**Kick-off: hotel delivery robot**

A company that leases service robots to hotels wants a new one. Night shifts are thin, and guests keep asking for towels, drinks and parcels. The robot has one locked bin. Staff load it; it rides the lift, calls the room, opens for the guest and returns to its dock. Its computer, sensors and radio can be bought.

- **Volume and cost:** 3,000 a year; works cost under 2,600 euros, tooling spread over three years.
- **Size:** within 550 mm diameter and 1,100 mm height, and able to turn round in that diameter; under 55 kg.
- **Payload:** 10 kg. A parcel 250 wide, 200 deep and 220 mm high must go in and out. Bin floor at least 450 mm up, so that guests need not crouch.
- **Travel:** 0.8 m/s; carpet and tile; ramps of 10 degrees, loaded, and held there without power; lift sills of 15 mm.
- **Duty:** six hours between charges at an average of 80 W, from 24 V.
- **Bin:** opens within 4 s. Its moving edge presses a hand with no more than 60 N anywhere.
- **Abuse:** 100 N pushed against the closed bin, and 200 N leaned on its closure or on the robot's top, without damage. A spilt drink must not reach the electrics.
- **Safety:** emergency stop to ISO 13850. Staff must be able to push a stopped or flat robot out of the way.
- **Dock (exists):** two level contacts, 30 x 6 mm, on the robot's centreline at 93 and 116 mm above the floor, 5 A; its infrared beacon is at 72 mm.
- **Service:** the lessor's technicians work in the corridor. They change the battery with the robot standing.

We have a general machine shop with sheet-metal work, welding and assembly. Suppliers nearby cast, forge, press, mould, extrude, thermoform, coat and build circuit boards.

# The design

I start with the ramp, because it sizes the drive. I aim at 47 kg, so the loaded robot is 57 kg. On 10 degrees it pulls back with 57 x 9.81 x sin 10 = 97 N. The wheels also have to grip while the robot crosses sills and the foot of that ramp.

**Turning in a lift, and keeping grip**

The body is round, 500 mm across, with two driven wheels on its middle line. An axle 100 mm off centre would sweep a 700 mm circle, which the brief rules out. Four castors stand at 56 by 157 mm from the centre, as far out as they can swivel inside the rim.

Six wheels cannot all touch an uneven floor if all are rigid. Sprung castors would let the body lean with its load, and one degree moves a scanner's beam 175 mm at 10 m. So the castors are rigid and the driven wheels are sprung. At the foot of the ramp the axle has to drop 157 x sin 10 / 2 = 14 mm. I allow 7.5 degrees of swing on a 135 mm arm, which is 17.6 mm.

The two arms are bent steel channels, welded to a square tube into one swing frame, so the body cannot sway on its springs. The pivot lies 135 mm ahead of the axle and 57 mm up. Traction therefore changes the tyres' load by only 57/135 = 0.42 of itself. Each spring gives 3.8 N/mm x 22 mm = 84 N. With about 37 N of swinging weight, that puts 121 N on each tyre.

Climbing needs friction of 97 / (242 + 41) = 0.34. Braked and facing downhill it needs 97 / (242 - 41) = 0.48. Hydraulic dampers calm the frame and rubber buffers end its travel. Slots in the deck leave room for the tyres when the upper buffers give.

For the motors I compare inboard gearmotors with hub motors. A gearmotor some 120 mm long on each side would reach into the middle, where the 140 mm wide battery belongs. Hub motors leave that space free. Each wheel needs 97 x 0.085 / 2 = 4.1 N m; the bought hub gives 6 N m rated and 12 peak. A spring-applied 6 N m brake in each hub holds the ramp without power. At 607 degrees a second the 170 mm tyre runs at 0.9 m/s.

**A door that stays out of the corridor**

A hinged leaf for this bin would be about 280 mm wide and would swing at the guest. A panel that drops takes the room below the sill, down to about 300 mm above the floor, and it cannot curl over the top. I want that curl, so that a standing guest sees into the bin. So the door is a curved shell of radius 202 mm that turns 92 degrees about the body's own axis and parks inside the left flank.

A worm gearmotor drives it through a 20 to 80 tooth belt. The driver limits torque at the door to 5.3 N m, which is 26 N at the main edge. A worm cannot be pushed backwards, so a friction clutch in the motor's pulley slips at 1.6 N m, or 6.4 N m at the door. That is 32 N at the main edge and 50 N at the curled top, whose edge is only 128 mm from the axis. At 36 degrees a second the door opens in 2.6 s.

Because a hand can slip the clutch, a solenoid bolt locks the shut door. Its steel carrier turns on two 6002 bearings round a fixed spindle. Rollers stand 0.5 mm behind the door at foot and top to take a push. Three acetal rests, 0.5 mm under the carrier, take the load when someone leans on the door.

**Plates and posts**

A welded tube frame would need machining after welding wherever a bearing or a shell sits, and the cost aim speaks against that. I stack plates instead: an 8 mm steel chassis, a 3 mm steel deck, then aluminium drive plate, bin shelf and top plate. Spring pins locate 20 mm square aluminium posts between the upper plates. A 100 N push at 800 mm height puts 100 x 607 / 158 / 2 = 192 N into each lower post. Sway bends its ends with 25 x 246 / 2 = 3,075 N mm, which adds about 3,075 / 10 = 308 N. Its M5 screw thus carries at most 500 N, or 35 N/mm² on 14.2 mm², far below the 640 N/mm² yield of class 8.8. The thick chassis also keeps weight low.

At 3,000 a year I have sheet parts laser-cut and bent, with no press tools to pay off. The axle clamps and pivot blocks are sawn from extrusions; both pivot blocks share one section. Spindle, hub, spacers and pins are turned.

The skin is different. Thermoforming has cheaper tools, but every shell would need trimming, and its bosses and lips would have to be glued on. I choose injection moulding: ABS for shells, skirts and liner, PC-ABS for cap and fascia, polycarbonate for door and light ring. Their main walls are 3 to 3.5 mm. Holes across a shell's draw are drilled afterwards, which saves slides. Pull-off trim hides the screws at the side seams and on the apron.

**Bin, spills and sensors**

The bin is 280 mm wide, with its liner's floor 520 mm up. The doorway is 277 mm clear, with 248 mm between sill and lamp. The liner's floor is closed and lies 69 mm below the sill, so it holds a spill. What runs into the door's slot lands in a gutter, and a pipe takes it out under the robot.

A lidar looks out of a low slot. A depth camera looks 38 degrees down from a recess, above two sonar pairs. The dock contacts are on the sensor side, so the robot drives forward onto its dock. It reverses only to leave, watched by a rear sonar and a floor sensor.

**Power and cables**

The battery holds 25.6 V x 20 Ah = 512 Wh, or 6.4 hours at 80 W. The stop button cuts the motor relay, the brake coils, the door motor and the driver's enable signal. A momentary button under the right flank strip opens the brakes while it is held and the stop is out. A small standby battery feeds it when the main pack is flat.

The wheel motors' leads stay in the base, with a slack loop at each arm. One trunk climbs the right side, which the door never sweeps.

**Assembly and service**

Chassis, castor bridges and swing frame go together first. The deck then preloads the springs. Drive plate, shelf, battery, skirts, sensor-side shells, liner, top plate, door, door-side shells and cap follow. For a new battery, one screw frees the door-side skirt, which slides off level; then a strap comes off and the pack slides out.

**Check against the brief**

- Size: met, 500 mm across and 970 mm high, turning on the spot.
- Mass: met at 47 kg by estimate; the cures below may bring it to 54 kg, only just under the limit, so it is to be weighed again with them.
- Payload and parcel: the parcel fits; 10 kg is to be tested on the shelf.
- Bin floor: met, 520 mm.
- Speed: met, 0.9 m/s where the way is clear.
- Ramp: met for motor and brake torque. Grip needs a dry floor and is to be tested, also at the ramp's foot.
- Carpet, and sills of 15 mm: 25 mm of floor clearance; to be tested, the sills also at the 0.25 m/s held in lifts, which leaves the small castors little run-up. From rest the loaded robot stalls there: at a grip of 0.5 its tyres push with 0.5 x 242 / (1 - 0.5 x 0.42) = 153 N, but the front castors, with about 126 N on them, need 126 x 26.8 / 16.5 = 205 N. They must be larger.
- Six hours: 6.4 by calculation with a new pack run right down, but missed once more than 6% of ageing has used up that margin. The pack must be larger by the ageing it is to bear, which costs weight and room; to be tested.
- Opening time: met, 2.6 s and 0.1 s for the bolt.
- Hand force: met for a steady press, at most 50 N; the first knock is to be tested.
- Push of 100 N: missed when the robot stands free with its brakes on, since 47 x 9.81 x 141 / 800 = 81 N at 800 mm height can tip it empty, and 99 N loaded; the door's own strength is to be tested.
- Leaning and spills: to be tested. First the cap's open pinhole and the seven microphone holes need waterproof membranes.
- Emergency stop: laid out for ISO 13850; the circuit's performance level, at least c, is to be worked out, and the circuit tested.
- Pushing a stopped or flat robot: met, by the release button (0.3 Ah / 0.5 A = 0.6 hours on a full standby battery), once the stop is twisted out; while it is pressed the brakes stay shut.
- Dock: met at the given heights; 5 A is half the charge fuse's 10 A, but the contacts' warming is to be tested.
- Battery change: met, with the robot standing.
- Cost: not costed; parts, labour and tooling spread over 9,000 robots must be added up against the 2,600 euros before release. Hub motors, untooled sheet parts and shared sections serve it.

The weak spots are my own trade-offs. The castors' short base, 141 mm from the middle when they trail, means that 47 x 9.81 x 141 / 950 = 68 N at the cap can tip the empty robot. It starts to lean at about half that, because the sprung wheels carry half the weight. The 100 N on the door is thus a strength load, not one that it stands against. A fall can hurt a guest, so the robot needs a wider castor base and ballast low in the chassis. At 47 kg the base would have to reach more than 100 x 800 / (47 x 9.81) = 174 mm from the middle. That is 33 mm more than now and takes the rim from 221 to 254 mm radius, too near the brief's 275 mm to leave room for the lean and a bumper. At 54 kg, larger pack and bumper included, it is 100 x 800 / (54 x 9.81) = 151 mm; how much more the lean and a slanting push take is to be worked out and tested. The springs must be stronger and longer, to keep the grip on the ramp and at its foot. There is no bumper, so it relies on its sensors. It needs one round its skirts that stops the wheels when the sensors miss a guest or child, with the dock contacts moved out to its face. Braking forward lightens the tyres by 0.42 of its force, so with a grip of 0.5 they carry 242 / (1 + 0.5 x 0.42) = 200 N. From 0.9 m/s on the level the loaded robot still runs on for 57 x 0.9 x 0.9 / (2 x 0.5 x 200) = 0.23 m, far more than a bumper can yield within the 550 mm. So the controller must hold it to 0.25 m/s in lifts, at corners and near anyone it sees, which the model doesn't show yet. From there it runs on for 57 x 0.25 x 0.25 / (2 x 0.5 x 200) = 0.018 m once the wheels brake. Down the 10 degree ramp the same grip gives 100 N against a pull of 97 N, which hardly slows it, so stopping there is to be tested with the stronger springs. Anyone the sensors miss in an open corridor can still be struck at 0.9 m/s; the knock is to be tested at each speed. The bolt needs power to withdraw, so a flat robot keeps its parcel until it is charged.

The model below still has the narrow base with the present springs and no added ballast, no bumper, the small castors, the unsealed cap holes and the 20 Ah pack. I hold back its release until all of these are cured.

design.py (build123d, millimetres) builds the pieces and their assembly, and ends with product, the parts list, where each made piece names the folder of its shop programs. Its other words: bodies: what moves as one, the first standing still; joins: how the copies of a body hold; joints: a tree, each at 0 in the pose drawn; holds_by: the pair that keeps a setting, or hand, or load; stops: copies that meet at the end of a range; loops: pins that close a linkage; couples: gears, screws, belts and cables; rolls: how it runs on the floor; springs: their two ends; order: each copy with the way it comes from, and how far; show: about six seconds of the product at work; along: threaded on before the wire is fixed; carries: the load of its use; yearly: how many are made in a year; spec: the ratings, loads, sizes and flows of such a product; drives: what moves each axis; tools: tool points with their payload; harnesses: wires and cables with their ends, holds and runs, cut to length. Part 1 of 4:

FILE: design.py
"""Hotel delivery robot: two sprung hub motors, four castors, and one bin behind a door that turns about the body's axis."""
import functools
import math

from build123d import *

# The door faces -y and the sensors +y. A bearing round the body counts from the door's middle toward +x.

# Skin
WALL, CAP_WALL, TALL_WALL = 3, 3.3, 3.5  # thicker where the melt runs far
SEAM = 0.3  # gap between two shells
CAP_GAP, FASCIA_GAP = 1.5, 0.8  # under the cap's bead and horns, which lap the shells: these take up the frame's height
DRAFT = math.tan(math.radians(1))
RIM_R, RIM_Z = 221, 25
SKIRT_FOOT_R, SKIRT_Z, SKIRT_BELLY = 229, 45, (244.5, 115)
BASE_R, RING_Z, RING_TOP = 250, 196, 218
RING_WALL_R = 232  # carries the LED strip
RING_SCREW_R, RING_SCREWS = 222, (-70, -26, 26, 70)
RING_TIE = (RING_WALL_R - WALL - 0.2, 79)  # radius and bearing of the mount that keeps the LED leads beside the tyre's slot
UPSTAND, RING_GATE_R = (1.4, 7), 232.5  # on the light ring, behind the shells' feet: thickness and height
LAP, LAP_TOP = 4, 452  # the sensor shell's tongue behind the apron shell
BODY_R, WAIST_Z, FLARE_R = 215, 520, 1640  # a cylinder above the waist, an arc below
SILL_Z, SILL_GAP, SILL_HALF = 589, 2, 40  # apron and liner each have a lip that ends this near the door, out to this bearing
APRON_R = 211
SCOOP_Y, SCOOP = 130, ((385, 268), [358, 320], (341, 380), [327.5, 480], (320.5, 600))  # the band round the apron: its axis, and r, z
CRESCENT_X, CRESCENT_Z = 76, (384, 424)
CRESCENT_T = 2
STRIP_W, STRIP_Z, STRIP_T = 36, (400, 740), 2
SLOT_Z, SLOT_BACK, SLOT_END = (248, 280), (110, 83), (240, 28)  # lidar slot: floor and roof, corners of its back wall
HOOD_Y, HOOD_TOP, HOOD_CORNER, SLOT_CORNER = 10, 283, 20, 12
CONTACT_W, CONTACT_T, CONTACT_Z = 30, 6, (93, 116)
RANGE_PORT, BEACON_PORT = (12, 146), (8, 72)  # diameter, height
HORN_EDGE = ((-150, SILL_Z), (-138, 813))  # y, z where the cheeks meet the horns
HORN_HOOKS, HORN_HOOK = (625, 715), (3.5, 5.5, 5, 8)  # they hang each horn on its cheek: heights; width, reach, neck and leg
JAMB_Z, JAMB_T, CAP_DROP = (596, 780), 2.2, 9  # the cheek's lip behind the horn, and the cap's last move, which closes the hooks
CAP_SEAM = ((-100, 826), (0, 855), (88, 876), (230, 905))  # y, z of the cap's lower edge
COLLAR_FOOT = (215, 697)  # y, z of the fascia's lowest point
BEAD, BEAD_R = 4, 217
BAND_R, BAND_LEAN = 211.7, 0.0095  # the cap's side wall at the sill's height, and its draft
CROWN = ((-140, 875), (0, 932), (209, 970.5))  # y, z along the cap's middle
CROWN_ACROSS, CAP_EDGE, CAP_BLEND = 2000, 7, 10
SHOULDER_AT, SHOULDER_RISE, SHOULDER = (209, 46, 866), 30, ((1, -36), [-10.5, -7], (-37, 16))  # the cap's edge rounds off toward the door
DOORWAY = ((141, SILL_Z), (149, 750), (151, 900))  # half width, z
NOTCH = ((151, -145), (128, -121, 25), (89, -115, 12), (76, -127, 12), (61, -132))  # the doorway's edge in the cap's top
NOTCH_MIDDLE = -142
SCREEN_AT, SCREEN_TILT = (0, 63, 956), 11.5
SCREEN, SCREEN_SUNK, SCREEN_LEDGE = (182, 122), 2.5, 6
PLINTH, PLINTH_SLOPE = (208, 148), 30
DISH_AT, DISH, DISH_DEEP = (153, 42), (96, 38), 4.5
SPEAKER_HOLE, SPEAKER_PITCH = 1.8, 4
SPEAKER_GRILLE = ("oooooooo o o   o   ",  # it thins out toward the door
                  "oooooo oooo  o   o ",
                  "oooooooo o ooo oo o",
                  " oooooooooo o o    ",
                  "  oooooooooo o  o  ",
                  "  oooooo oo o      ")
MIC_Y, MIC_RING, PINHOLE, LONE_PINHOLE = -72, 32, 2, (92, -50)
RECESS = ((209, 894), (172, 846), (209, 788))  # y, z of the camera recess: brow, root, chin
RECESS_X = (94, 68)  # half widths at brow and chin
RECESS_BACK, RECESS_BLEND = 180, 5  # y of its upright back wall, and the radius round its rim
BROW_POCKET, BROW_POCKET_X, BROW_POCKET_UP = (11, 4.5), 54, 45
SLIT, SLIT_UP = (112, 8), 35  # the camera's slit, and its distance from the root
SONAR_X, SONAR_Z, SONAR_PITCH, SONAR_D, SLEEVE = 34, 761, 28, 16, (50, 22)
SLEEVE_HOLE, SLEEVE_BORE = (48, 20), SONAR_D - 0.4
DOOR_R, DOOR_HALF, DOOR_FOOT, DOOR_OPENS = 202, 48, 472, 92
DOOR_SHOULDER, DOOR_CORNER, DOOR_TOP = 851, 36, (128, 871)

# Bin
BIN_W, BIN_BACK, BIN_FRONT_R, BIN_CORNER = 280, 108, 192, 22
SHELF_TOP, TOP_Z = 517, 843
MAT_T = 2
LINER_PEG, LINER_PEGS = 4.4, [(0, -25), (105, 75), (-105, 75)]  # under its closed floor

# Where the shells are fastened
CHASSIS_Z, CHASSIS_R = 37, 214
DECK_Z, DECK_TOP, DECK_R = 190, 193, 246
SKIRT_SCREWS = [(-178, -103), (0, -202), (178, -103)]
SKIRT_STUDS, SKIRT_PAD_Y = SKIRT_SCREWS[::2], -229.5  # the door skirt slides under two studs, and one level screw in its lowest port holds it
DOCK_SKIRT_SCREWS = [(-x, -y) for x, y in SKIRT_SCREWS]
CASTORS = [(x, y) for y in (157, -157) for x in (56, -56)]  # as far out as they can swivel inside the rim
CASTOR_WELL = 50
WHEEL_WELL = (166, 90)  # from x outward, half length
STRAP_X, STRAP_Y, STRAP_SCREWS = 210.8, 9, (530, 572, 615, 715)
TAB_Y, TAB_X, TAB_Z = 200, 24, 406
STRIP_PEGS, CRESCENT_PEG_X = (465, 551, 690), 10
TRIM_PEG, TRIM_GROMMET, TRIM_NOTCH = (5.3, 3.3), (7.5, 5), 12  # the trim's hollow pegs push into grommets: outside and bore of each
SHELL_PEG, SHELL_GROMMET, SHELL_PEG_X = (8.3, 4.5), (11, 8), 20  # the sensor shell's likewise
LOWER_POSTS = [(x, y) for y in (70, -88) for x in (95, -95)]
SIDE_POSTS, BACK_POSTS = [(162, 0), (-162, 0)], [(106, 142), (-106, 142)]
POST, POST_CORNER = 20, 1.5
END_THREAD, LEAD_IN = (5, 12), 0.4  # M5, 12 deep, in posts and spacers
SPIGOT, SPIGOT_HOLE = (6.8, 2), 7  # pilots a spacer in a plate
DOWEL, DOWEL_OUT, DOWEL_HOLE = (3, 10), 2.5, 3.2  # spring pins
POST_DOWELS = [(6, 6), (-6, -6)]  # they pilot and clock each end of a post
FASCIA_SCREWS = (780, 820)
HOOD_SCREW_Z = 264
BUTTON_D, BUTTON_X = 16, 180
RELEASE_Z, RELEASE_NOTCH = 652, 21  # the brake release lies under the right flank strip, where a pushing hand holds it down
STOP_BUTTON_AT, STOP_HEAD = (120, 770), (30, 27)  # bearing and height; diameter and rise. ISO 13850: a palm strikes it
CAP_BOSSES, CAP_BOSS_Z = [(x, y) for x in (116, -116) for y in (-4, 64)], 909
BOSS_D, PILOT_D = 8, 3.2  # for 3.9 thread-forming screws
CLEAR = {3: 3.4, 4: 4.5, 5: 5.5, 6: 6.6}
PRESS_HOLE = {3: 4.5, 4: 5.5}  # for knurled press nuts in sheet
SUNK_HEAD = 2.24  # ISO 10642 head, in diameters
FAR = 400  # beyond every shell

# Running gear
THICK, PLATE, SHEET, THIN = 8, 4, 3, 2  # stock thicknesses
CHASSIS_TOP = CHASSIS_Z + THICK
TRACK, TYRE_D, TYRE_W = 380, 170, 42
AXLE_Z = TYRE_D / 2
TYRE_SLOT, TYRE_SLOT_Y = (120, TYRE_W + 20), 10  # in the deck: each tyre rises into one as the bump buffers give
SHAFT_D, SHAFT_FLATS, SHAFT_OUT = 16, 13, 72
ARM_X, ARM_W, ARM_H, ARM_TAIL, ARM_SWING = 136, 48, 20, -36, 7.5
ARM_TOP = AXLE_Z - SHAFT_FLATS / 2
ARM_Z, ARM_KNEE = ARM_TOP - PLATE, 45
BEAM, BEAM_L, BEAM_Y = (20, 2), 280, 84  # square tube and its wall: it ties the two arms, so the body can't sway on the springs
PIVOT_Y, PIVOT_Z, PIN_D = 135, 57, 10  # low and far ahead: traction changes a tyre's load by only 0.42 of itself
BUSH_D, BUSH_L, BUSH_FLANGE = 16, 10, 3
JIG_HOLE, JIG_X = 5, 8  # the welding jig's pins pass through beam and arms, and set the arms' spacing
BLOCK_W, FLOATING_W = [ARM_W - 2 * (PLATE + BUSH_FLANGE + play) for play in (0.5, 3.5)]  # the right fork locates the swing frame; the left floats, and takes the weld's scatter
BLOCK_SCREWS, BLOCK_DOWELS = [(0, 105), (0, 119)], [(9, 112), (-9, 112)]
CLAMP_W, CLAMP_L, CLAMP_TOP = 36, 42, 106
CLAMP_SCREWS = [(x, y) for x in (-11, 11) for y in (-13.5, 13.5)]  # M5 with a locking patch, tightened to 3 N m: 3 kN each, close beside the shaft
BUFFER_D, BUFFER_H, DROOP_BUFFER_Y, BUMP_BUFFER_Z = 20, 20, 62, 87.5  # squeezed at the ends of the swing, they keep the arms off the chassis and the dampers within their stroke
GUIDE_FLANGE, GUIDE_H, GUIDE_PILOT = 3, 15, 8
SPRING_D, SPRING_WIRE, SPRING_COILS, SPRING_FREE = 33, 3, 8, 100  # 3.8 N/mm: 84 N as fitted, 121 N on the tyre; the castors keep half the weight
SPRING_Z, SPRING_TOP = CLAMP_TOP + GUIDE_FLANGE, DECK_Z - GUIDE_FLANGE
SHOULDER_SCREW, SHOULDER_HOLE = (8, 20, 6, 11), 6.2  # ISO 7379: diameter and length of shoulder and of thread
DAMPER_Y, DAMPER_Z, DAMPER_L = 58, 65, 106  # its lower eye, and the length between its eyes
DAMPER_SEAT = ARM_X - ARM_W / 2
DAMPER_X, DAMPER_POST_Z = DAMPER_SEAT - SHOULDER_SCREW[1] / 2, BUMP_BUFFER_Z + BUFFER_H
DAMPER_POSTS = [(s * (DAMPER_SEAT + POST / 2), DAMPER_Y) for s in (1, -1)]
CASTOR_D, CASTOR_W, CASTOR_H, CASTOR_TRAIL = 63, 22, 83, 16
CASTOR_HOLES = [(x, y) for x in (-24, 24) for y in (-24, 24)]
BRIDGE_X, BRIDGE_Y, BRIDGE_TOP = 108, (70, 102, 191), CASTOR_H + PLATE  # y of toe, wall and tip
BRIDGE_SCREWS = [(x, 87) for x in (90, 30, -30, -90)]
SPACER_D, DECK_SPACERS = 14, [(x, y) for x in (99, -99) for y in (124, 174)]

# Supply, boards and sensors
BATTERY, BATTERY_Y, BATTERY_Z = (140, 210, 90), -77, BRIDGE_TOP + SHEET  # it slides out toward the door side
BATTERY_BACK, BATTERY_FRONT, BATTERY_TOP = BATTERY_Y - BATTERY[1] / 2, BATTERY_Y + BATTERY[1] / 2, BATTERY_Z + BATTERY[2]
BATTERY_TRAY_SCREWS = [(x, y) for x in (18, -18) for y in (-122, -160)]
HOOK_W, HOOK_L = 40, 16  # tray and strap each hook over one end of the battery
PAD, PAD_T, PAD_SQUEEZE = (120, 18), 6, 2
BATTERY_STRAP, BATTERY_STRAP_Y = 20, BATTERY_BACK - PAD_T + PAD_SQUEEZE
BATTERY_SCREW_X, BATTERY_SCREW_Z = 87, 108
BLADE_FUSE, BLADE_FUSE_AT = (19.1, 5.1, 18.8), (-45, -BATTERY[1] / 2 - 6, 76)  # ISO 8820-3 type C, in the pack's own holder
STANDBY, STANDBY_AT, STANDBY_HOLES = (56, 46, 34), (-158, -66), [(-34, 0), (34, 0)]  # opens the brakes of a dead robot
FLOOR_SENSOR_AT = (0, -186)
STANDOFF, TALL_STANDOFF = 10, 40
BOARD_T, BOARD_MARGIN = 1.6, 4.5
POWER_BOARD, POWER_AT = (160, 84), (-70, 8)
POWER_PROPS = [(0, 22), (8, 2)]  # standoffs under its middle, where plugs and fuses are pushed in
MOTION_BOARD, MOTION_AT = (100, 84), (70, 8)
DOOR_BOARD, DOOR_BOARD_AT = (76, 90), (100, -10)
DRIVER, DRIVER_AT = (150, 97, 32), (0, -101)
DRIVER_HOLES = [(x, y) for x in (-69, 69) for y in (-35, 35)]
FAN, FAN_AT = (60, 15), (-142, 112)
FAN_HOLES = [(x, y) for x in (-25, 25) for y in (-25, 25)]
LIDAR_W, LIDAR_Y, LIDAR_H = 60, 188, 71
LIDAR_Z = DECK_TOP + STANDOFF + SHEET
LIDAR_FEET = [(40, 205), (-40, 205), (0, 145)]
LIDAR_HOLES = [(x, y) for x in (-20, 20) for y in (-20, 20)]
COVER_FEET, COVER_Z = [(23, 100), (-23, 100)], LIDAR_Z + TALL_STANDOFF
CONTACT_BLOCK, CONTACT_BLOCK_Y, CONTACT_BLOCK_Z = (50, 15), 212, 60
CONTACT_L, CONTACT_SCREW_X, CONTACT_SLEEVE, SPRING_WASHER = 20, 8, (6, 3.2), (7, 3.2, 0.6)
CONTACT_BLOCK_SCREWS = [(x, CONTACT_BLOCK_Y + CONTACT_BLOCK[1] / 2) for x in (15, -15)]
TRAY_TOP, TRAY_SCREW_Z = 322, 307
COMPUTER, COMPUTER_AT = (130, 100, 42), (0, -10)
COMPUTER_HOLES = [(x, y) for x in (-73, 73) for y in (-42, 42)]
ROUTER, ROUTER_AT, ROUTER_PORT_X = (80, 24, 70), (-25, 150), -50
ROUTER_HOLES = [(-46, 0), (46, 0)]
CAMERA, CAMERA_BACK, CAMERA_DROP, CAMERA_SCREW_X = (90, 25, 25), 31, 2.2, 22.5
CAMERA_FEET = [(25, 121), (-25, 121)]
WINDOW = (118, 15, 1.5)
LAMP, LAMP_Y, LAMP_LEAD_X = (160, 16, 6), -60, 66
SCREEN_DEEP = 20
SPEAKER = (84, 34, 14)
CAP_SCREWS, CAP_DOWELS = [(x, y) for x in (50, -50) for y in (22, 62)], [(58, 0), (-58, 0)]  # the screws are driven upward, from inside the bin
GROMMET_HOLE, GROMMET_BORE = 25, 20
MOTOR_WAYS, BATTERY_WAY, GAUGE_WAY, DOCK_WAY = [(126, -112), (-126, -112)], (-56, 105), (50, -196), (66, 156)
TRUNK_WAY, SONAR_WAY, ROUTER_WAY, REAR_WAY = (166, 45), (60, 160), (ROUTER_PORT_X, ROUTER_AT[1]), (128, -150)

# Door drive
DRIVE_Z = 439
DRIVE_TOP, SHELF_Z = DRIVE_Z + PLATE, SHELF_TOP - PLATE
EAR_R, EAR_W = 213, 40  # the drive plate backs both side seams
SHIM = (20, SHOULDER_SCREW[0] + 0.1, 4)  # slides out from under the spindle, so that a belt can pass
SPINDLE_Z = DRIVE_TOP + SHIM[2]
BEARING = (15, 32, 9)  # 6002
SPINDLE_SEAT, HUB_SEAT = BEARING[0] + 0.01, BEARING[1] - 0.02  # m5 and N7
HUB_Z, HUB_SHOULDER, HUB_SEAT_TOP, CARRIER_Z = 449, 470, 489, 494
HUB_D, HUB_NECK, HUB_PILOT, HUB_LIP = 66, 40, 36, 28
HUB_SCREWS = [(26, 0), (0, 26), (-26, 0), (0, -26)]
BELT_PITCH, BELT_W, PINION_TEETH, WHEEL_TEETH, BELT_CENTRES = 3, 15, 20, 80, 108.7  # HTD 3M, 125 teeth
PULLEY_W, PULLEY_FLANGE = 19, 1.5
PULLEY_Z = HUB_SHOULDER - PULLEY_W
GEARBOX_HOLES = [(x, y) for x in (-15, 15) for y in (-13, 35)]
CARRIER_R, CARRIER_HALF, CARRIER_TAB_R = 186, 40, DOOR_R - WALL - 0.15
DOOR_SCREW_Z, DOOR_SCREWS = 481, (-33, -11, 11, 33)
STOP_R, STOP_D = 170, 22
STOP_BEARING = CARRIER_HALF + math.degrees(math.asin(STOP_D / 2 / STOP_R))
SWITCH_R, SWITCH_L, SWITCH_GAP = 150, 62, 1.5
ROLLER_D, ROLLER_SLEEVE, ROLLER_BEARINGS = 24, (7, 6), (30, -15, -60, -105)
ROLLER_GAP, ROLLER_PILLAR, TOP_ROLLER_BEARINGS = 0.5, 20, (38, -38, -100)
SHELF_R, TOP_R = 195, 180
REST_R, REST_D, REST_GAP, REST_BEARINGS = 172, 16, 0.5, (29, 0, -29)  # whoever leans on the door sets its carrier down on these
LOCK, LOCK_R, BOLT_D, BOLT_STROKE = (25, 45), 168, 8, 6  # the bolt stands behind the shut carrier's edge
LOCK_HOLES, LOCK_BUSH = [(8.5, 0), (-8.5, 0)], (6, 7)  # its own bush takes the lead through the plate
CLUTCH_D, CLUTCH_SLEEVE = 25, 12
GUTTER_R, GUTTER_W, GUTTER_H, GUTTER_WALL = 195, 23.5, 22, 2  # under the sill's slot
GUTTER_FEET, GUTTER_FOOT, GUTTER_TOE = (22, -22), 6, 167  # bearings, width in degrees, and the radius at which they end
DRAIN, DRAIN_BEARING, SPOUT_L = (12, 10), -45, 18  # its pipe ends under the rim


def polar(r, bearing, *z):
    return (r * math.sin(math.radians(bearing)), -r * math.cos(math.radians(bearing)), *z)


SHELF_SPACERS = [polar(STOP_R, b) for b in (STOP_BEARING, -STOP_BEARING - DOOR_OPENS, STOP_BEARING + DOOR_OPENS)]
END_SWITCHES = [polar(SWITCH_R, b) for b in (CARRIER_HALF - 2, 2 - CARRIER_HALF - DOOR_OPENS)]
ROLLERS = [polar(DOOR_R - WALL - ROLLER_D / 2 - ROLLER_GAP, b) for b in ROLLER_BEARINGS]
TOP_ROLLERS = [polar(DOOR_TOP[0] - ROLLER_D / 2 - ROLLER_GAP, b) for b in TOP_ROLLER_BEARINGS]
DOOR_RESTS = [polar(REST_R, b) for b in REST_BEARINGS]
LOCK_AT = polar(LOCK_R, -CARRIER_HALF - math.degrees(math.asin((BOLT_D / 2 + 1) / LOCK_R)))
GUTTER_SCREWS = [polar(GUTTER_TOE + 7, b) for b in GUTTER_FEET]
DRAIN_AT, DRAIN_HOLE = polar(GUTTER_R, DRAIN_BEARING), DRAIN[0] + 1
STRAP_FEET = [(190, STRAP_Y), (190, -STRAP_Y)]
SHELF_SCREWS = {4: ROLLERS, 5: [(0, 0), *SHELF_SPACERS]}  # countersunk: they lie flush under the liner, and centre spindle and spacers


# ---------------------------------------------------------------- drawing aids

def outline(*points):
    """A face through (u, v) corners. (u, v, r) rounds that corner; [u, v] is a point on an arc between its neighbours."""
    path = []
    for k, p in enumerate(points):
        here = Vector(*p[:2])
        if len(p) == 2:
            path.append((here, isinstance(p, list)))
            continue
        a, b = [(Vector(*q[:2]) - here).normalized() for q in (points[k - 1], points[(k + 1) % len(points)])]
        half = math.radians(a.get_angle(b)) / 2
        leg, rise = p[2] / math.tan(half), p[2] / math.sin(half) - p[2]
        path += [(here + a * leg, False), (here + (a + b).normalized() * rise, True), (here + b * leg, False)]
    edges = []
    for k, (p, on_arc) in enumerate(path):
        (q, arc), (r, _) = path[(k + 1) % len(path)], path[(k + 2) % len(path)]
        if not on_arc:
            edges.append(Edge.make_three_point_arc(p, q, r) if arc else Edge.make_line(p, q))
    face = Face(Wire(edges))
    return face if face.normal_at().Z > 0 else -face


def both_sides(*half):
    """The corners of an outline's right half, then those of its left."""
    return [*half, *(type(p)((-p[0], *p[1:])) for p in half[::-1] if p[0])]


def prism(plane, face, start=-FAR, end=FAR):
    with BuildPart() as solid:
        with BuildSketch(plane.offset(start)) as section:
            add(face)
        extrude(section.sketch, amount=end - start, dir=plane.z_dir)
    return solid.part


def turned(*profile, start=0, sweep=360):
    """An (r, z) outline revolved about z, from the bearing start on."""
    with BuildPart() as solid:
        with BuildSketch(Plane.XZ.rotated((0, 0, start - 90))) as section:
            add(outline(*profile))
        revolve(section.sketch, Axis.Z, sweep)
    return solid.part


def slab(x=(-FAR, FAR), y=(-FAR, FAR), z=(-FAR, 3 * FAR)):
    x, y, z = sorted(x), sorted(y), sorted(z)
    return Solid.make_box(x[1] - x[0], y[1] - y[0], z[1] - z[0], Plane((x[0], y[0], z[0])))


def peg(at, way, d, length, taper=0.0):
    """A round bar from at along way; its radius grows by taper for each millimetre."""
    plane = Plane(at, z_dir=way)
    return Solid.make_cone(d / 2, d / 2 + taper * length, length, plane) if taper else Solid.make_cylinder(d / 2, length, plane)


def mound(plane, size, corner, height, slope):
    """A rounded rectangle on the plane that widens by slope degrees over height (negative: below the plane)."""
    grow = abs(height) * math.tan(math.radians(slope))
    with BuildPart() as solid:
        for level, more in ((0, 0), (height, grow)):
            with BuildSketch(plane.offset(level)):
                RectangleRounded(size[0] + 2 * more, size[1] + 2 * more, corner + more)
        loft(ruled=True)
    return solid.part


def bent(t, *line):
    """The section of a sheet of thickness t along its middle line, with inside radii of t."""
    points = [Vector(*p) for p in line]
    ways = [(b - a).normalized() for a, b in zip(points, points[1:])]
    sides = {1: [], -1: []}
    for p, a, b in zip(points, [ways[0], *ways], [*ways, ways[-1]]):
        mitre, turn = Z.cross(a + b) / (1 + a.dot(b)), a.cross(b).Z
        for side, corners in sides.items():
            at = p + mitre * (side * t / 2)
            corners.append((at.X, at.Y, t if side * turn > 0 else 2 * t) if abs(turn) > 1e-6 else (at.X, at.Y))
    return outline(*sides[1], *sides[-1][::-1])


def holes(d, places, z=0, depth=1000):
    return [peg((x, y, z), Z, d, depth) for x, y in places]


def about(centre, places):
    return [(centre[0] + x, centre[1] + y) for x, y in places]


def both_ends(places):
    """These places, and the same half a turn on."""
    return [*places, *((-x, -y) for x, y in places)]


def both_flanks(places):
    """These places round the right arm's middle, and round the left's."""
    return about((ARM_X, 0), places) + about((-ARM_X, 0), places)


def post_dowels(posts):
    return [p for centre in posts for p in about(centre, POST_DOWELS)]


def post_seats(posts):
    """A plate's holes for the ends of these posts."""
    return holes(CLEAR[5], posts) + holes(DOWEL_HOLE, post_dowels(posts))


def countersink(at, way, d, depth):
    """The hole of a countersunk screw whose head's top lies at at."""
    head, hole = SUNK_HEAD * d / 2, CLEAR[d] / 2
    return turned((0, -2.5), (head + 1, -2.5), (head + 1, -1), (hole, head - hole), (hole, depth), (0, depth)).moved(Plane(at, z_dir=way).location)


X, Y, Z = Vector(1, 0, 0), Vector(0, 1, 0), Vector(0, 0, 1)
CUT, KEEP = Mode.SUBTRACT, Mode.INTERSECT
ON = (Align.CENTER, Align.CENTER, Align.MIN)


# ---------------------------------------------------------------- the skin: each form, and the same form inset

def body_r(z):
    return BODY_R + FLARE_R - math.sqrt(FLARE_R ** 2 - max(WAIST_Z - z, 0) ** 2)


@functools.cache
def body_form(inset, start=0):
    foot, belly = RING_Z, (RING_Z + WAIST_Z) / 2
    return turned((0, foot), (body_r(foot) - inset, foot), [body_r(belly) - inset, belly], (BODY_R - inset, WAIST_Z),
                  (BODY_R - inset, 1000), (0, 1000), start=start)


def band_form(r, start=0):
    """The cap's side wall, of radius r at the sill."""
    low, high = SILL_Z - 60, 1000
    return turned((0, low), *[(r - BAND_LEAN * (z - SILL_Z), z) for z in (low, high)], (0, high), start=start)


def drum(r):
    return turned((0, 0), (r, 0), (r, 1000), (0, 1000), start=180)


def crescent_outline(more):
    x, (low, high) = CRESCENT_X + more, CRESCENT_Z
    return outline(*both_sides([0, low - more], (x, high - 11 - more / 2), [x - 2, high - 4 + more / 2], (x - 11, high + more), [0, high + 2 + more]))


@functools.cache
def apron_form(inset):
    rows = [type(p)((p[0] - inset, p[1])) for p in SCOOP]
    scoop = turned((0, RING_Z), (rows[0][0], RING_Z), *rows, (0, rows[-1][1]), start=180).moved(Pos(0, SCOOP_Y))
    with BuildPart() as form:
        add(body_form(inset, 180))
        add(scoop + drum(APRON_R - inset), mode=KEEP)
        add(prism(Plane.XZ, crescent_outline(inset), 0) - drum(APRON_R - CRESCENT_T - inset), mode=CUT)
    return form.part


def under_cap(lift=0.0):
    """All that lies under the cap's lower edge and behind its horns."""
    (y0, z0), (y1, z1) = HORN_EDGE
    a, b, _, c = [(y, z + lift) for y, z in CAP_SEAM]
    return prism(Plane.YZ, outline((y0 - (y1 - y0) * z0 / (z1 - z0) - lift, 0), (y1 - lift, z1 + lift, 30 + lift), a, list(b), c, (FAR, c[1] + 20), (FAR, 0)))


def below_cap(gap=CAP_GAP):
    """The room of the shells: a seam behind the horns, and gap under the cap's edge."""
    return under_cap(-SEAM).moved(Pos(0, 0, SEAM - gap))


def over_collar(lift=0.0):
    """All that lies over the sloping edge on which the fascia stands."""
    (y0, z0), (y1, z1) = CAP_SEAM[2], COLLAR_FOOT
    high, low = [(y, z0 + lift + (y - y0) * (z1 - z0) / (y1 - y0)) for y in (0, FAR)]
    return prism(Plane.YZ, outline(high, low, (FAR, high[1])))


def hood_room(inset=0.0):
    y, z = HOOD_Y + inset, HOOD_TOP + SEAM - inset
    return prism(Plane.YZ, outline((y, 0), (y, z, HOOD_CORNER - inset), (FAR, z), (FAR, 0)))


@functools.cache
def hood_form(inset):
    (floor, roof), lean = SLOT_Z, 0.6 * DRAFT
    rows = [(y, lean * (BASE_R - y) - inset, *corner) for y, *corner in ((SLOT_END[1] - inset, SLOT_CORNER + inset), (FAR,))]
    with BuildPart() as slot:
        add(prism(Plane.YZ, outline(*[(y, floor + s, *r) for y, s, *r in rows], *[(y, roof - s, *r) for y, s, *r in rows[::-1]])))
        plan = both_sides((SLOT_BACK[0], SLOT_BACK[1] - inset), (SLOT_END[0], SLOT_END[1] - inset), (FAR, SLOT_END[1] - inset), (FAR, FAR))
        add(prism(Plane.XY, outline(*plan)), mode=KEEP)
    return body_form(inset) - slot.part


@functools.cache
def skirt_form(inset):
    return turned((0, SKIRT_Z + inset), (SKIRT_FOOT_R - 0.7 * inset, SKIRT_Z + inset), [SKIRT_BELLY[0] - inset, SKIRT_BELLY[1]],
                  (BASE_R - inset - 0.2, RING_Z - 16), (BASE_R - inset, RING_Z), (0, RING_Z), start=180)


@functools.cache
def rim_form(inset):
    with BuildPart() as form:
        add(turned((0, RIM_Z + inset), (RIM_R - 1 - inset, RIM_Z + inset, 4 - inset), (RIM_R - inset, SKIRT_Z - SEAM), (0, SKIRT_Z - SEAM), start=90))
        for x, y in SKIRT_SCREWS:  # screw wells
            add([peg((x, s * y, CHASSIS_Z - WALL + inset), -Z, 10 + 2 * inset, 20, 2 * DRAFT) for s in (1, -1)], mode=CUT)
    return form.part


@functools.cache
def crown_form(inset):
    """The cap's top: one arc along the robot, swung across it."""
    line = Edge.make_three_point_arc(*CROWN)
    (y0, z0, _), r = line.arc_center, line.radius - inset
    a, b, c = [(y, z0 + math.sqrt(r * r - (y - y0) ** 2)) for y in (-BASE_R, 0, BASE_R)]
    axis = Axis((0, 0, CROWN[1][1] - CROWN_ACROSS), Y)
    with BuildPart() as form:
        with BuildSketch(Plane.YZ) as section:
            add(outline((-BASE_R, 450), a, list(b), c, (BASE_R, 450)))
        revolve(section.sketch.rotate(axis, -15), axis, 30)
    return form.part


@functools.cache
def crown_plane(x, y, inset=0.0):
    """The plane that touches the cap's top over x, y; its x runs along the robot."""
    top = crown_form(inset).faces().sort_by(Axis.Z)[-1]
    at = max((p for p, _ in top.find_intersection_points(Axis((x, y, 0), Z))), key=lambda p: p.Z)
    up = top.normal_at(at)
    return Plane(at, up.cross(X), up)


SCREEN_PLANE = Plane(Location(SCREEN_AT, (SCREEN_TILT, 0, 0)))


def dish_plane(side):
    return crown_plane(side * DISH_AT[0], DISH_AT[1]).offset(-DISH_DEEP)


def cap_shoulder(inset):
    """What the cap's edge loses beside the doorway."""
    out = Vector(polar(1, SHOULDER_AT[1]))
    plane = Plane(polar(*SHOULDER_AT), out, out.cross(Z).rotate(Axis((0, 0, 0), out), SHOULDER_RISE))
    arc = [type(p)((p[0] - inset * math.cos(a), p[1] - inset * math.sin(a))) for p, a in zip(SHOULDER, (0, 0.6, 1.2))]
    return prism(plane, outline(*arc, (10, 25), (10, arc[0][1])), -90, 15)


@functools.cache
def cap_form(inset):
    with BuildPart() as plinth:
        add(mound(SCREEN_PLANE.offset(-inset), [s - 1.2 * inset for s in PLINTH], 14 - 0.6 * inset, -30, PLINTH_SLOPE))
        fillet(plinth.faces().sort_by(Axis(SCREEN_AT, SCREEN_PLANE.z_dir))[-1].edges(), CAP_EDGE - inset)
    with BuildPart() as form:
        add(band_form(BAND_R - inset))
        add(crown_form(inset), mode=KEEP)
        fillet(form.faces().sort_by(Axis.Z)[-1].edges(), CAP_EDGE - inset)
        add(plinth.part)
        add([cap_shoulder(inset), cap_shoulder(inset).mirror(Plane.YZ)], mode=CUT)
        if not inset:
            r, bearing, z = SHOULDER_AT
            shoulders = ShapeList(form.faces().sort_by_distance(polar(r, side * bearing, z))[0] for side in (1, -1))
            fillet(shoulders.edges().filter_by(GeomType.BSPLINE), CAP_EDGE - 1)
        for side in (1, -1):
            add(mound(dish_plane(side).offset(-inset), [s + 0.4 * inset for s in DISH], 18 + 0.2 * inset, 7 + inset, 66), mode=CUT)
        fillet(form.faces().filter_by(GeomType.TORUS).sort_by(SortBy.AREA)[-1].inner_wires().edges(), CAP_BLEND)  # round plinth and dishes
        add(mound(SCREEN_PLANE.offset(-SCREEN_SUNK - inset), [s + 0.6 + 1.5 * inset for s in SCREEN], 2 + inset, 10, 15), mode=CUT)
    return form.part


def doorway():
    (x0, z0), middle, top = DOORWAY
    with BuildPart() as room:
        add(prism(Plane.XY, outline(*both_sides((NOTCH[0][0], -FAR), *NOTCH, [0, NOTCH_MIDDLE])), 0, 1000))
        add(prism(Plane.XZ, outline(*both_sides((x0 - 5, z0 - 100), (*middle, 2000), top))), mode=KEEP)
    return room.part


BROW = (Vector(0, *RECESS[0]) - Vector(0, *RECESS[1])).normalized()
SLIT_PLANE = Plane(Vector(0, *RECESS[1]) + BROW * SLIT_UP, X, X.cross(BROW))  # its z points into the robot


@functools.cache
def fascia_form(inset):
    (y0, brow), (y1, root), (_, chin) = RECESS
    with BuildPart() as recess:
        for y, shrink in ((y1 - 10, 16), (y0 + 10, -4)):
            high, low = [x + inset - shrink for x in RECESS_X]
            with BuildSketch(Plane.XZ.offset(-y)):
                add(outline(*both_sides((low, chin - 4 - inset, 20 + inset), (high, brow + 2 + inset, 14 + inset))))
        loft(ruled=True)
        y = y1 - 1.22 * inset
        back = [(RECESS_BACK - inset, root + (z - root) * (RECESS_BACK - inset - y) / (y0 - y1), 2 + inset) for z in (brow, chin)]
        add(prism(Plane.YZ, outline(*back, *[(y + 2 * (y0 - y1), 2 * z - root) for z in (chin, brow)])), mode=KEEP)
    with BuildPart() as form:
        add(band_form(BAND_R - inset))
        add(recess.part, mode=CUT)
        fillet(form.faces().sort_by(SortBy.AREA)[-1].inner_wires().edges(), RECESS_BLEND - inset)
    return form.part


def door_form(inset, start=180, sweep=360):
    r, (top_r, top_z) = DOOR_R - inset, DOOR_TOP
    return turned((top_r, DOOR_FOOT), (r, DOOR_FOOT), (r, DOOR_SHOULDER - 0.75 * inset, DOOR_CORNER - inset), (top_r, top_z - 1.04 * inset), start=start, sweep=sweep)


@functools.cache
def bin_form(outset):
    """The room in the bin, grown by outset."""
    floor, lean = SHELF_TOP + WALL - outset, 0.55
    plane = Plane((0, BIN_BACK - 200, floor))
    with BuildPart() as form:
        add(mound(plane, (BIN_W + 2 * outset, 400 + 2 * outset), BIN_CORNER + outset, FAR, lean))
        add(turned((0, floor), (BIN_FRONT_R + outset, floor), (BIN_FRONT_R + outset + FAR * lean * DRAFT, floor + FAR), (0, floor + FAR), start=180), mode=KEEP)
        fillet(form.faces().sort_by(Axis.Z)[0].edges(), 3 + outset)
    return form.part


def bin_mouth():
    """What is open of the liner: its front over the sill, and its top."""
    return prism(Plane.YZ, outline((-FAR, SILL_Z), (-131, SILL_Z, 8), (-126, TOP_Z - 35), (-108, TOP_Z - 1), (FAR, TOP_Z - 1), (FAR, 1000), (-FAR, 1000)))


# ---------------------------------------------------------------- mouldings

def wheel_wells():
    x, y = WHEEL_WELL
    return [mound(Plane((s * (x + 60), 0, 0)), (120, 2 * y), 6, 60, 1) for s in (1, -1)]


def strap_pads(side, heights, flanks=(1, -1)):
    """Flat seats inside a shell's edge for the seam straps."""
    return [slab((f * STRAP_X, f * (BODY_R - 2)), (side * SEAM / 2, side * 24), (z - 7, z + 7)) for f in flanks for z in heights]


def strap_screw_places(side, heights, flanks=(1, -1)):
    return [((f * (BODY_R - 0.5), side * STRAP_Y, z), X * -f) for f in flanks for z in heights]


def seam_notches():
    """Room in the shells' edges for the flank strips' grommets and the release button."""
    return [peg((-FAR, 0, z), X, d, 2 * FAR) for d, heights in ((TRIM_NOTCH, STRIP_PEGS), (RELEASE_NOTCH, [RELEASE_Z])) for z in heights]


def seam_lap(play=0.0):
    """The inner half of the wall along the lower side seams."""
    return body_form(1.9 - play) & slab(y=(-LAP - play, SEAM), z=(RING_TOP + SEAM - play, LAP_TOP + play))


def trim_peg(tip, way, length, size=TRIM_PEG):
    """From its tapered tip along way."""
    r, bore, grow = size[0] / 2, size[1] / 2, length * DRAFT / 1.8
    return turned((bore, 0), (r - 0.4, 0), (r, 1), (r + grow, length), (bore - grow, length)).moved(Plane(tip, z_dir=way).location)


def make_lower_rim():
    with BuildPart() as rim:
        add(rim_form(0))
        add(rim_form(WALL), mode=CUT)
        add(wheel_wells(), mode=CUT)
        add([peg((x, y, 0), Z, 2 * CASTOR_WELL, RIM_Z + WALL + 1) for x, y in CASTORS], mode=CUT)
        add([peg((x, s * y, RIM_Z), Z, CLEAR[4], 30) for x, y in SKIRT_SCREWS for s in (1, -1)], mode=CUT)
        add(holes(DRAIN_HOLE, [DRAIN_AT]) + holes(9, [FLOOR_SENSOR_AT]), mode=CUT)
    return rim.part


def skirt_ports():
    """Two slots and two round ports on the middle line, widening outward."""
    y = -SKIRT_FOOT_R
    slots = [mound(Plane((0, y, z), X, -Y), (CONTACT_W + 1, CONTACT_T + 1), 1, 30, 1) for z in CONTACT_Z]
    return slots + [peg((0, y, z), -Y, d + 0.8, 30, DRAFT) for d, z in (RANGE_PORT, BEACON_PORT)]


def skirt_floor_opening():
    with BuildPart() as opening:
        add(peg((0, 0, SKIRT_Z - 1), Z, 2 * CHASSIS_R + 2, WALL + 2))
        for x, y in SKIRT_SCREWS:
            with Locations(Location((x, y, SKIRT_Z), math.degrees(math.atan2(y, x))) * Pos(10, 0)):
                Box(33, 15, 20, mode=CUT)
        add(slab((-222, 222), (-WHEEL_WELL[1], 0), (SKIRT_Z - 1, SKIRT_Z + WALL + 1)) & drum(SKIRT_FOOT_R - 3))
    return opening.part


def skirt(*port_depths):
    with BuildPart() as half:
        add(skirt_form(0))
        add(skirt_form(WALL), mode=CUT)
        add(slab(y=(-FAR, -SEAM / 2)), mode=KEEP)
        add(skirt_floor_opening(), mode=CUT)
        add([port - skirt_form(depth) for port, depth in zip(skirt_ports(), port_depths)], mode=CUT)
    return half.part


def skirt_screw_well():
    d, z = BEACON_PORT
    return [peg((0, SKIRT_PAD_Y - WALL, z), -Y, d + 0.8, 10, DRAFT), peg((0, SKIRT_PAD_Y + 0.1, z), -Y, CLEAR[4], 10)]


def make_door_skirt():
    """Its two slots are blind; a sonar looks through the upper round port, and the lower is the screw's well."""
    z, slot = BEACON_PORT[1], ROLLER_SLEEVE[0] / 2 + SEAM
    with BuildPart() as half:
        add(skirt(1, 1, WALL + 1))
        add(mound(Plane((0, SKIRT_PAD_Y - 5.1, z + 6.5)), (13, 10), 2, -22, 0.6) & skirt_form(WALL / 2))  # seat of the screw
        add(skirt_screw_well(), mode=CUT)
        for x, y in SKIRT_STUDS:  # forks with flared mouths
            add(peg((x, y, SKIRT_Z), Z, 14, ROLLER_SLEEVE[1] - SEAM, -DRAFT))
            add(mound(Plane((x, y + 10, SKIRT_Z - 0.5)), (2 * slot, 22 + 2 * slot), slot - 0.5, 8, 1), mode=CUT)
            add(prism(Plane.XY, outline(*both_sides((slot - 0.5, 2), (slot + 4, 12)))).moved(Pos(x, y)), mode=CUT)
    return half.part


def make_dock_skirt():
    with BuildPart() as half:
        add(skirt(*[WALL + 1] * 4))
        add([peg((x, y, SKIRT_Z + 12), -Z, BOSS_D, 10, DRAFT) for x, y in SKIRT_SCREWS])
        add([peg((x, y, SKIRT_Z), Z, PILOT_D, 12) for x, y in SKIRT_SCREWS], mode=CUT)
    return half.part


def make_light_ring():
    top_r, inner = body_r(RING_TOP) + 0.5, RING_WALL_R - WALL
    with BuildPart() as arc:
        add(turned((BASE_R - 0.3, RING_Z + SEAM), (top_r, RING_TOP, 2), (inner + 0.4, RING_TOP), (inner + 0.3, RING_TOP - WALL), (top_r - 2.4, RING_TOP - WALL),
                   (BASE_R - 3.5, RING_Z + SEAM), start=-89.95, sweep=179.9))
        add(turned((inner, DECK_TOP), (RING_WALL_R, DECK_TOP), (RING_WALL_R + 0.3, RING_TOP - WALL), (inner + 0.3, RING_TOP - WALL), start=-82, sweep=164))
        for wall, start, sweep in ((WALL, -86, 172), (TALL_WALL, 86, 3.95), (TALL_WALL, -89.95, 3.95)):  # the upstand
            (t, h), foot = UPSTAND, body_r(RING_TOP) - wall - SEAM
            tip = body_r(RING_TOP + h) - wall - SEAM
            add(turned((foot, RING_TOP), (tip, RING_TOP + h), (tip - t, RING_TOP + h), (tip - t - 0.4, RING_TOP), start=start, sweep=sweep))
        add(peg((0, -RING_GATE_R, RING_TOP + UPSTAND[1]), -Z, 4, UPSTAND[1], 2 * DRAFT))  # takes the sprue
        for bearing in RING_SCREWS:  # feet
            with Locations(Location(polar(RING_SCREW_R, bearing, DECK_TOP), bearing)):
                with Locations((0, -1)):
                    Box(16, 15, WALL, align=ON)
                Cylinder(CLEAR[4] / 2, 10, mode=CUT)
    return arc.part


def button_plane():
    """On the slanting back wall of the lidar slot, z outward."""
    (x0, y0), (x1, y1) = SLOT_BACK, SLOT_END
    y = y0 + (y1 - y0) * (BUTTON_X - x0) / (x1 - x0)
    return Plane((BUTTON_X, y, HOOD_SCREW_Z), Z, (y0 - y1, x1 - x0, 0))


STOP_PLANE = Plane(polar(BODY_R, *STOP_BUTTON_AT), Z, polar(1, STOP_BUTTON_AT[0], 0))
RELEASE_PLANE = Plane((STRAP_X, 0, RELEASE_Z), Z, X)


LIDAR_NOTCH_Y = LIDAR_Y + LIDAR_W / 2 + 1


def notch_half(y):
    return LIDAR_W / 2 + 5 - 4 * y / LIDAR_NOTCH_Y


def lidar_notch():
    return prism(Plane.XY, outline(*both_sides((notch_half(0), 0), (notch_half(LIDAR_NOTCH_Y), LIDAR_NOTCH_Y, 5))), 0, SLOT_Z[1] - WALL)


def make_lidar_hood(drilled=True):
    with BuildPart() as hood:
        add(hood_form(0))
        add(hood_form(WALL), mode=CUT)
        add(hood_room(SEAM), mode=KEEP)
        add(slab(z=(0, RING_TOP + SEAM)), mode=CUT)
        add(lidar_notch(), mode=CUT)
        add([peg((x, y, HOOD_SCREW_Z), Y, CLEAR[4], 30) for x, y in LOWER_POSTS[:2]], mode=CUT)
        if drilled:
            add(peg(button_plane().offset(1).origin, -button_plane().z_dir, BUTTON_D + 0.2, 8), mode=CUT)
    return hood.part


def apron_screw_places():
    y = math.sqrt((APRON_R - CRESCENT_T) ** 2 - TAB_X ** 2) - 0.8
    return [((s * TAB_X, -y, TAB_Z), Y) for s in (1, -1)]


def sill_lip(root, tip, half=SILL_HALF):
    """It narrows the door's slot, and what runs over it drips into the gutter."""
    return turned((root, SILL_Z), (tip, SILL_Z - 0.3), (tip, SILL_Z - WALL + 0.3), (root, SILL_Z - WALL), start=-half, sweep=2 * half)


def make_apron_shell(drilled=True):
    with BuildPart() as shell:
        add(apron_form(0))
        add(apron_form(WALL), mode=CUT)
        add(slab(y=(-FAR, -SEAM / 2), z=(RING_TOP + SEAM, SILL_Z)), mode=KEEP)
        add([seam_lap(SEAM), *seam_notches()], mode=CUT)
        add([peg((s * CRESCENT_PEG_X, -TAB_Y, TAB_Z), -Y, CLEAR[6], 15) for s in (1, -1)], mode=CUT)
        add([sill_lip(APRON_R - WALL + 0.5, DOOR_R + SILL_GAP), *strap_pads(-1, STRAP_SCREWS[:2])])
        add([peg((s * TAB_X, -TAB_Y, TAB_Z), -Y, 9, 5.8, DRAFT) for s in (1, -1)])
        add([countersink(at, way, 4, 8) for at, way in apron_screw_places()], mode=CUT)
        if drilled:
            add([countersink(at, way, 3, 6) for at, way in strap_screw_places(-1, STRAP_SCREWS[:2])], mode=CUT)
    return shell.part


def make_sensor_shell(drilled=True):
    with BuildPart() as shell:
        add(body_form(0))
        add(body_form(TALL_WALL), mode=CUT)
        add(slab(y=(SEAM / 2, FAR), z=(RING_TOP + SEAM, 1000)), mode=KEEP)
        add(below_cap(), mode=KEEP)
        add([over_collar(-2 * SEAM), hood_room(), *seam_notches()], mode=CUT)
        add([*strap_pads(1, STRAP_SCREWS), *(seam_lap() - body_form(TALL_WALL)).solids()])
        add([trim_peg((s * SHELL_PEG_X, TAB_Y - 8, TAB_Z), Y, 24, SHELL_PEG) for s in (1, -1)])
        add(mound(Plane((0, TAB_Y + SEAM, TAB_Z), X, Y), (20, 1.6), 0.5, 16, 0.6))  # this rib stops on the drive plate's tab
        if drilled:
            add([countersink(at, way, 3, 6) for at, way in strap_screw_places(1, STRAP_SCREWS)], mode=CUT)
            add(peg(STOP_PLANE.origin, -STOP_PLANE.z_dir, BUTTON_D + 0.2, 8), mode=CUT)
    return shell.part


def cheek_tongue():
    """Laps behind the apron shell."""
    r = BODY_R - WALL
    ring = turned((r + 1, SILL_Z + SEAM), (r + 1, SILL_Z + 4), (r - 2.2, SILL_Z + 3), (r - 2.2, SILL_Z - 7), (r - 0.2, SILL_Z - 7), (r - 0.2, SILL_Z + SEAM), sweep=90)
    return ring & slab(y=(-135, -30))


def horn_corner(z):
    """The radius of the horn's inside at this height, and the y of its back."""
    (y0, z0), (y1, z1) = HORN_EDGE
    return BAND_R - CAP_WALL - BAND_LEAN * (z - SILL_Z), y0 + (y1 - y0) * (z - z0) / (z1 - z0)

def jamb_lip(low, high):
    """A flange behind the horn, which its hooks catch, with a lip that keeps it out of the door's path."""
    with BuildPart() as lip:
        for z in (low, high):
            r, y = horn_corner(z)
            wall, out, back = BODY_R - WALL / 2, r - SEAM, y + SEAM + JAMB_T
            corners = ((wall, y + SEAM + 0.1), (out, y + SEAM), (out, y - JAMB_T), (out - JAMB_T, y - JAMB_T), (out - JAMB_T, back), (wall, back + 0.2))
            with BuildSketch(Plane.XY.offset(z)):
                add(outline(*[(math.sqrt(u * u - v * v), v) for u, v in corners]))
        loft(ruled=True)
    return lip.part


def horn_hook(z):
    """On the right horn's back, open downward."""
    (r, y), (w, reach, neck, leg) = horn_corner(z), HORN_HOOK
    x, throat = math.sqrt(r * r - y * y) + 1.5, y + JAMB_T + 2 * SEAM
    return prism(Plane.YZ, outline((y - 1, z), (throat, z), (throat, z - leg + 2), (throat + 1.2, z - leg), (y + reach, z - leg), (y + reach, z + neck, 2), (y - 1, z + neck)), x, x + w)


def make_right_cheek():
    feet, heads = [JAMB_Z[0], *(z + HORN_HOOK[2] + CAP_DROP + 1 for z in HORN_HOOKS)], [*(z - CAP_GAP for z in HORN_HOOKS), JAMB_Z[1]]
    with BuildPart() as cheek:
        add(body_form(0))
        add(body_form(WALL), mode=CUT)
        add(slab((0, FAR), (-FAR, -SEAM / 2), (SILL_Z + SEAM, 1000)), mode=KEEP)
        add(below_cap(), mode=KEEP)
        add(seam_notches(), mode=CUT)
        add([cheek_tongue(), *map(jamb_lip, feet, heads), *strap_pads(-1, STRAP_SCREWS[2:], (1,))])
        add([countersink(at, way, 3, 6) for at, way in strap_screw_places(-1, STRAP_SCREWS[2:], (1,))], mode=CUT)
    return cheek.part


def make_left_cheek():
    with BuildPart() as cheek:
        mirror(make_right_cheek(), Plane.YZ)
    return cheek.part


def make_flank_strip():
    with BuildPart() as strip:
        with BuildSketch(Plane.YZ):
            with Locations((0, sum(STRIP_Z) / 2)):
                SlotOverall(STRIP_Z[1] - STRIP_Z[0], STRIP_W, rotation=90)
        extrude(amount=FAR)
        add(body_form(-STRIP_T), mode=KEEP)
        add(body_form(0), mode=CUT)
        add([trim_peg((STRAP_X - 5, 0, z), X, body_r(z) - STRAP_X + 6) for z in STRIP_PEGS])
    return strip.part


def make_crescent():
    with BuildPart() as inset:
        add(prism(Plane.XZ, crescent_outline(-SEAM), 0))
        add(drum(APRON_R), mode=KEEP)
        add(drum(APRON_R - CRESCENT_T), mode=CUT)
        add([trim_peg((s * CRESCENT_PEG_X, 7 - TAB_Y, TAB_Z), -Y, APRON_R - TAB_Y + 6) for s in (1, -1)])
    return inset.part


def make_fascia():
    with BuildPart() as fascia:
        add(fascia_form(0))
        add(band_form(BEAD_R) - over_collar(1.8 * BEAD))  # the collar
        add(fascia_form(WALL), mode=CUT)
        add(over_collar(), mode=KEEP)
        add(below_cap(FASCIA_GAP), mode=KEEP)
        add([mound(Plane(SLIT_PLANE.location * Pos(s * BROW_POCKET_X, BROW_POCKET_UP - SLIT_UP, 1)), BROW_POCKET, 1, -2, 45) for s in (1, -1)], mode=CUT)
        with BuildSketch(Plane.XZ):
            with Locations((SONAR_X, SONAR_Z), (-SONAR_X, SONAR_Z)):
                SlotOverall(*SLEEVE_HOLE)
            with Locations((0, SLIT_PLANE.origin.Z)):
                SlotOverall(*SLIT)
        extrude(amount=-FAR, mode=CUT)
        for x, y in BACK_POSTS:  # bosses
            add([peg((x, y + POST / 2, z), Y, BOSS_D - 0.5, 40, DRAFT / 1.8) & band_form(BAND_R - WALL / 2) for z in FASCIA_SCREWS])
            add([peg((x, y + POST / 2, z), Y, PILOT_D, 24.5, -DRAFT / 1.8) for z in FASCIA_SCREWS], mode=CUT)
    return fascia.part


def cap_trim():
    """All that is cut from the cap's side wall; a lip stays, which laps inside the shells, and a toe under each horn, which the apron holds."""
    lip = slab(y=(-105, 70)) - under_cap(-7)
    r, top = SCOOP[-1][0] - WALL - SEAM, SILL_Z + CAP_GAP
    toes = turned((0, top - 7), (r - 0.6, top - 7), (r, top), (0, top), start=180).moved(Pos(0, SCOOP_Y))
    return [under_cap() - lip, slab(z=(0, top)) - (toes & drum(BODY_R - WALL - 2 * SEAM))]


def screen_window():
    w, h = [s - 2 * SCREEN_LEDGE for s in SCREEN]
    y, half = SCREEN_PLANE.offset(-SCREEN_SUNK - WALL / 2).origin.Y, h / 2 * SCREEN_PLANE.z_dir.Z
    return slab((-w / 2, w / 2), (y - half, y + half))


def make_cap():
    with BuildPart() as cap:
        add(cap_form(0))
        add((band_form(BEAD_R) & under_cap(BEAD)) - under_cap() - over_collar(1.8 * BEAD))  # the bead along its edge and down the horns
        add(cap_form(CAP_WALL), mode=CUT)
        add(cap_trim(), mode=CUT)
        add(doorway(), mode=CUT)
        add(screen_window(), mode=CUT)
        add([hook for z in HORN_HOOKS for hook in (horn_hook(z), horn_hook(z).mirror(Plane.YZ))])
        for x, y in CAP_BOSSES:
            add(peg((x, y, CAP_BOSS_Z), Z, BOSS_D - 0.5, 70, DRAFT / 1.8) & cap_form(CAP_WALL / 2))
            add(peg((x, y, CAP_BOSS_Z), Z, PILOT_D, crown_plane(x, y, CAP_WALL).origin.Z - CAP_BOSS_Z - 1, -DRAFT / 1.8), mode=CUT)
        grid = GridLocations(SPEAKER_PITCH, SPEAKER_PITCH, len(SPEAKER_GRILLE), len(SPEAKER_GRILLE[0]))
        grille = [p.position for p, mark in zip(grid, "".join(SPEAKER_GRILLE)) if mark == "o"]
        pins = [(dish_plane(s).from_local_coords((-p.Y, -s * p.X)), SPEAKER_HOLE) for s in (1, -1) for p in grille]
        pins += [(crown_plane(0, MIC_Y).from_local_coords(p), PINHOLE) for p in [(0, 0), *(polar(MIC_RING, 60 * k) for k in range(6))]]
        pins.append((crown_plane(*LONE_PINHOLE).origin, PINHOLE))
        add([peg(at - Z * 8, Z, d, 12) for at, d in pins], mode=CUT)
    return cap.part


def make_door(drilled=True):
    with BuildPart() as door:
        add(door_form(0, -DOOR_HALF, 2 * DOOR_HALF))
        add(door_form(WALL), mode=CUT)
        if drilled:
            add([peg(polar(DOOR_R + 1, b, DOOR_SCREW_Z), polar(-1, b, 0), CLEAR[4], 6) for b in DOOR_SCREWS], mode=CUT)
    return door.part


def make_bin_liner():
    with BuildPart() as liner:
        add(bin_form(WALL))
        add(bin_form(0), mode=CUT)
        add(bin_mouth(), mode=CUT)
        add(sill_lip(BIN_FRONT_R + WALL, DOOR_R - WALL - SILL_GAP))
        add([peg((x, y, SHELF_Z), Z, LINER_PEG - 0.8, PLATE, 0.1) for x, y in LINER_PEGS])
    return liner.part


def gutter_form(inset):
    with BuildPart() as form:
        for z in (inset, GUTTER_H + inset):
            with BuildSketch(Plane.XY.offset(DRIVE_TOP + z)):
                SlotArc(Edge.make_three_point_arc(*[polar(GUTTER_R, b) for b in (-DOOR_HALF, 0, DOOR_HALF)]), GUTTER_W - 2 * inset + 3 * DRAFT * z)
        loft(ruled=True)
    return form.part


def make_sill_gutter():
    """Catches what falls through the door's slot."""
    wall, floor, top = GUTTER_R - GUTTER_W / 2, DRIVE_TOP + GUTTER_WALL, DRIVE_TOP + GUTTER_H
    with BuildPart() as gutter:
        add(gutter_form(0))
        for bearing in GUTTER_FEET:
            add(turned((GUTTER_TOE, DRIVE_TOP), (wall + 1, DRIVE_TOP), (wall + 1, top), (wall - 0.7, top), (wall - 1, floor), (GUTTER_TOE, floor),
                       start=bearing - GUTTER_FOOT / 2, sweep=GUTTER_FOOT))
        add(gutter_form(GUTTER_WALL), mode=CUT)
        add(peg((*DRAIN_AT, DRIVE_TOP), -Z, DRAIN[1], SPOUT_L, -DRAFT / 1.8))
        add([peg((*DRAIN_AT, DRIVE_TOP - SPOUT_L), Z, DRAIN[1] - 3.5, SPOUT_L + 3, DRAFT / 1.8), *holes(CLEAR[4], GUTTER_SCREWS)], mode=CUT)
    return gutter.part


SLEEVE_R = BAND_R - BAND_LEAN * (SONAR_Z - SILL_Z)
SLEEVE_Y = math.sqrt(SLEEVE_R ** 2 - SONAR_X ** 2)


def make_sonar_sleeve():
    """A grommet whose lip and barb follow the fascia's wall; z points out of the robot."""
    def within(more):
        return peg((-SONAR_X, -SLEEVE[1], -SLEEVE_Y), Y, 2 * (SLEEVE_R + more), 2 * SLEEVE[1])

    with BuildPart() as sleeve:
        for size, inside, outside in (([s + 1.6 for s in SLEEVE_HOLE], -20, -WALL - 0.1), ([s + 0.1 for s in SLEEVE_HOLE], -20, 0.5), (SLEEVE, 0.1, 1)):
            with BuildSketch(Plane.XY.offset(-10)):
                SlotOverall(*size)
            add((extrude(amount=20, mode=Mode.PRIVATE) & within(outside)) - within(inside))
        add(holes(SLEEVE_BORE, both_ends([(SONAR_PITCH / 2, 0)]), -10, 20), mode=CUT)  # grips the transducers
    return sleeve.part


def make_bin_mat():
    with BuildPart() as mat:
        with BuildSketch():
            with Locations((0, BIN_BACK - 204)):
                RectangleRounded(BIN_W - 8, 400, BIN_CORNER)
            Circle(BIN_FRONT_R - 4, mode=KEEP)
        extrude(amount=MAT_T)
    return mat.part


def make_camera_window():
    with BuildPart() as window:
        with BuildSketch():
            RectangleRounded(*WINDOW[:2], 5)
        extrude(amount=WINDOW[2])
    return window.part


def make_charge_contact():
    with BuildPart() as contact:
        with BuildSketch():
            RectangleRounded(CONTACT_W, CONTACT_T, 1)
        extrude(amount=CONTACT_L)
        add(holes(3, both_ends([(CONTACT_SCREW_X, 0)]), 0, 12), mode=CUT)
    return contact.part
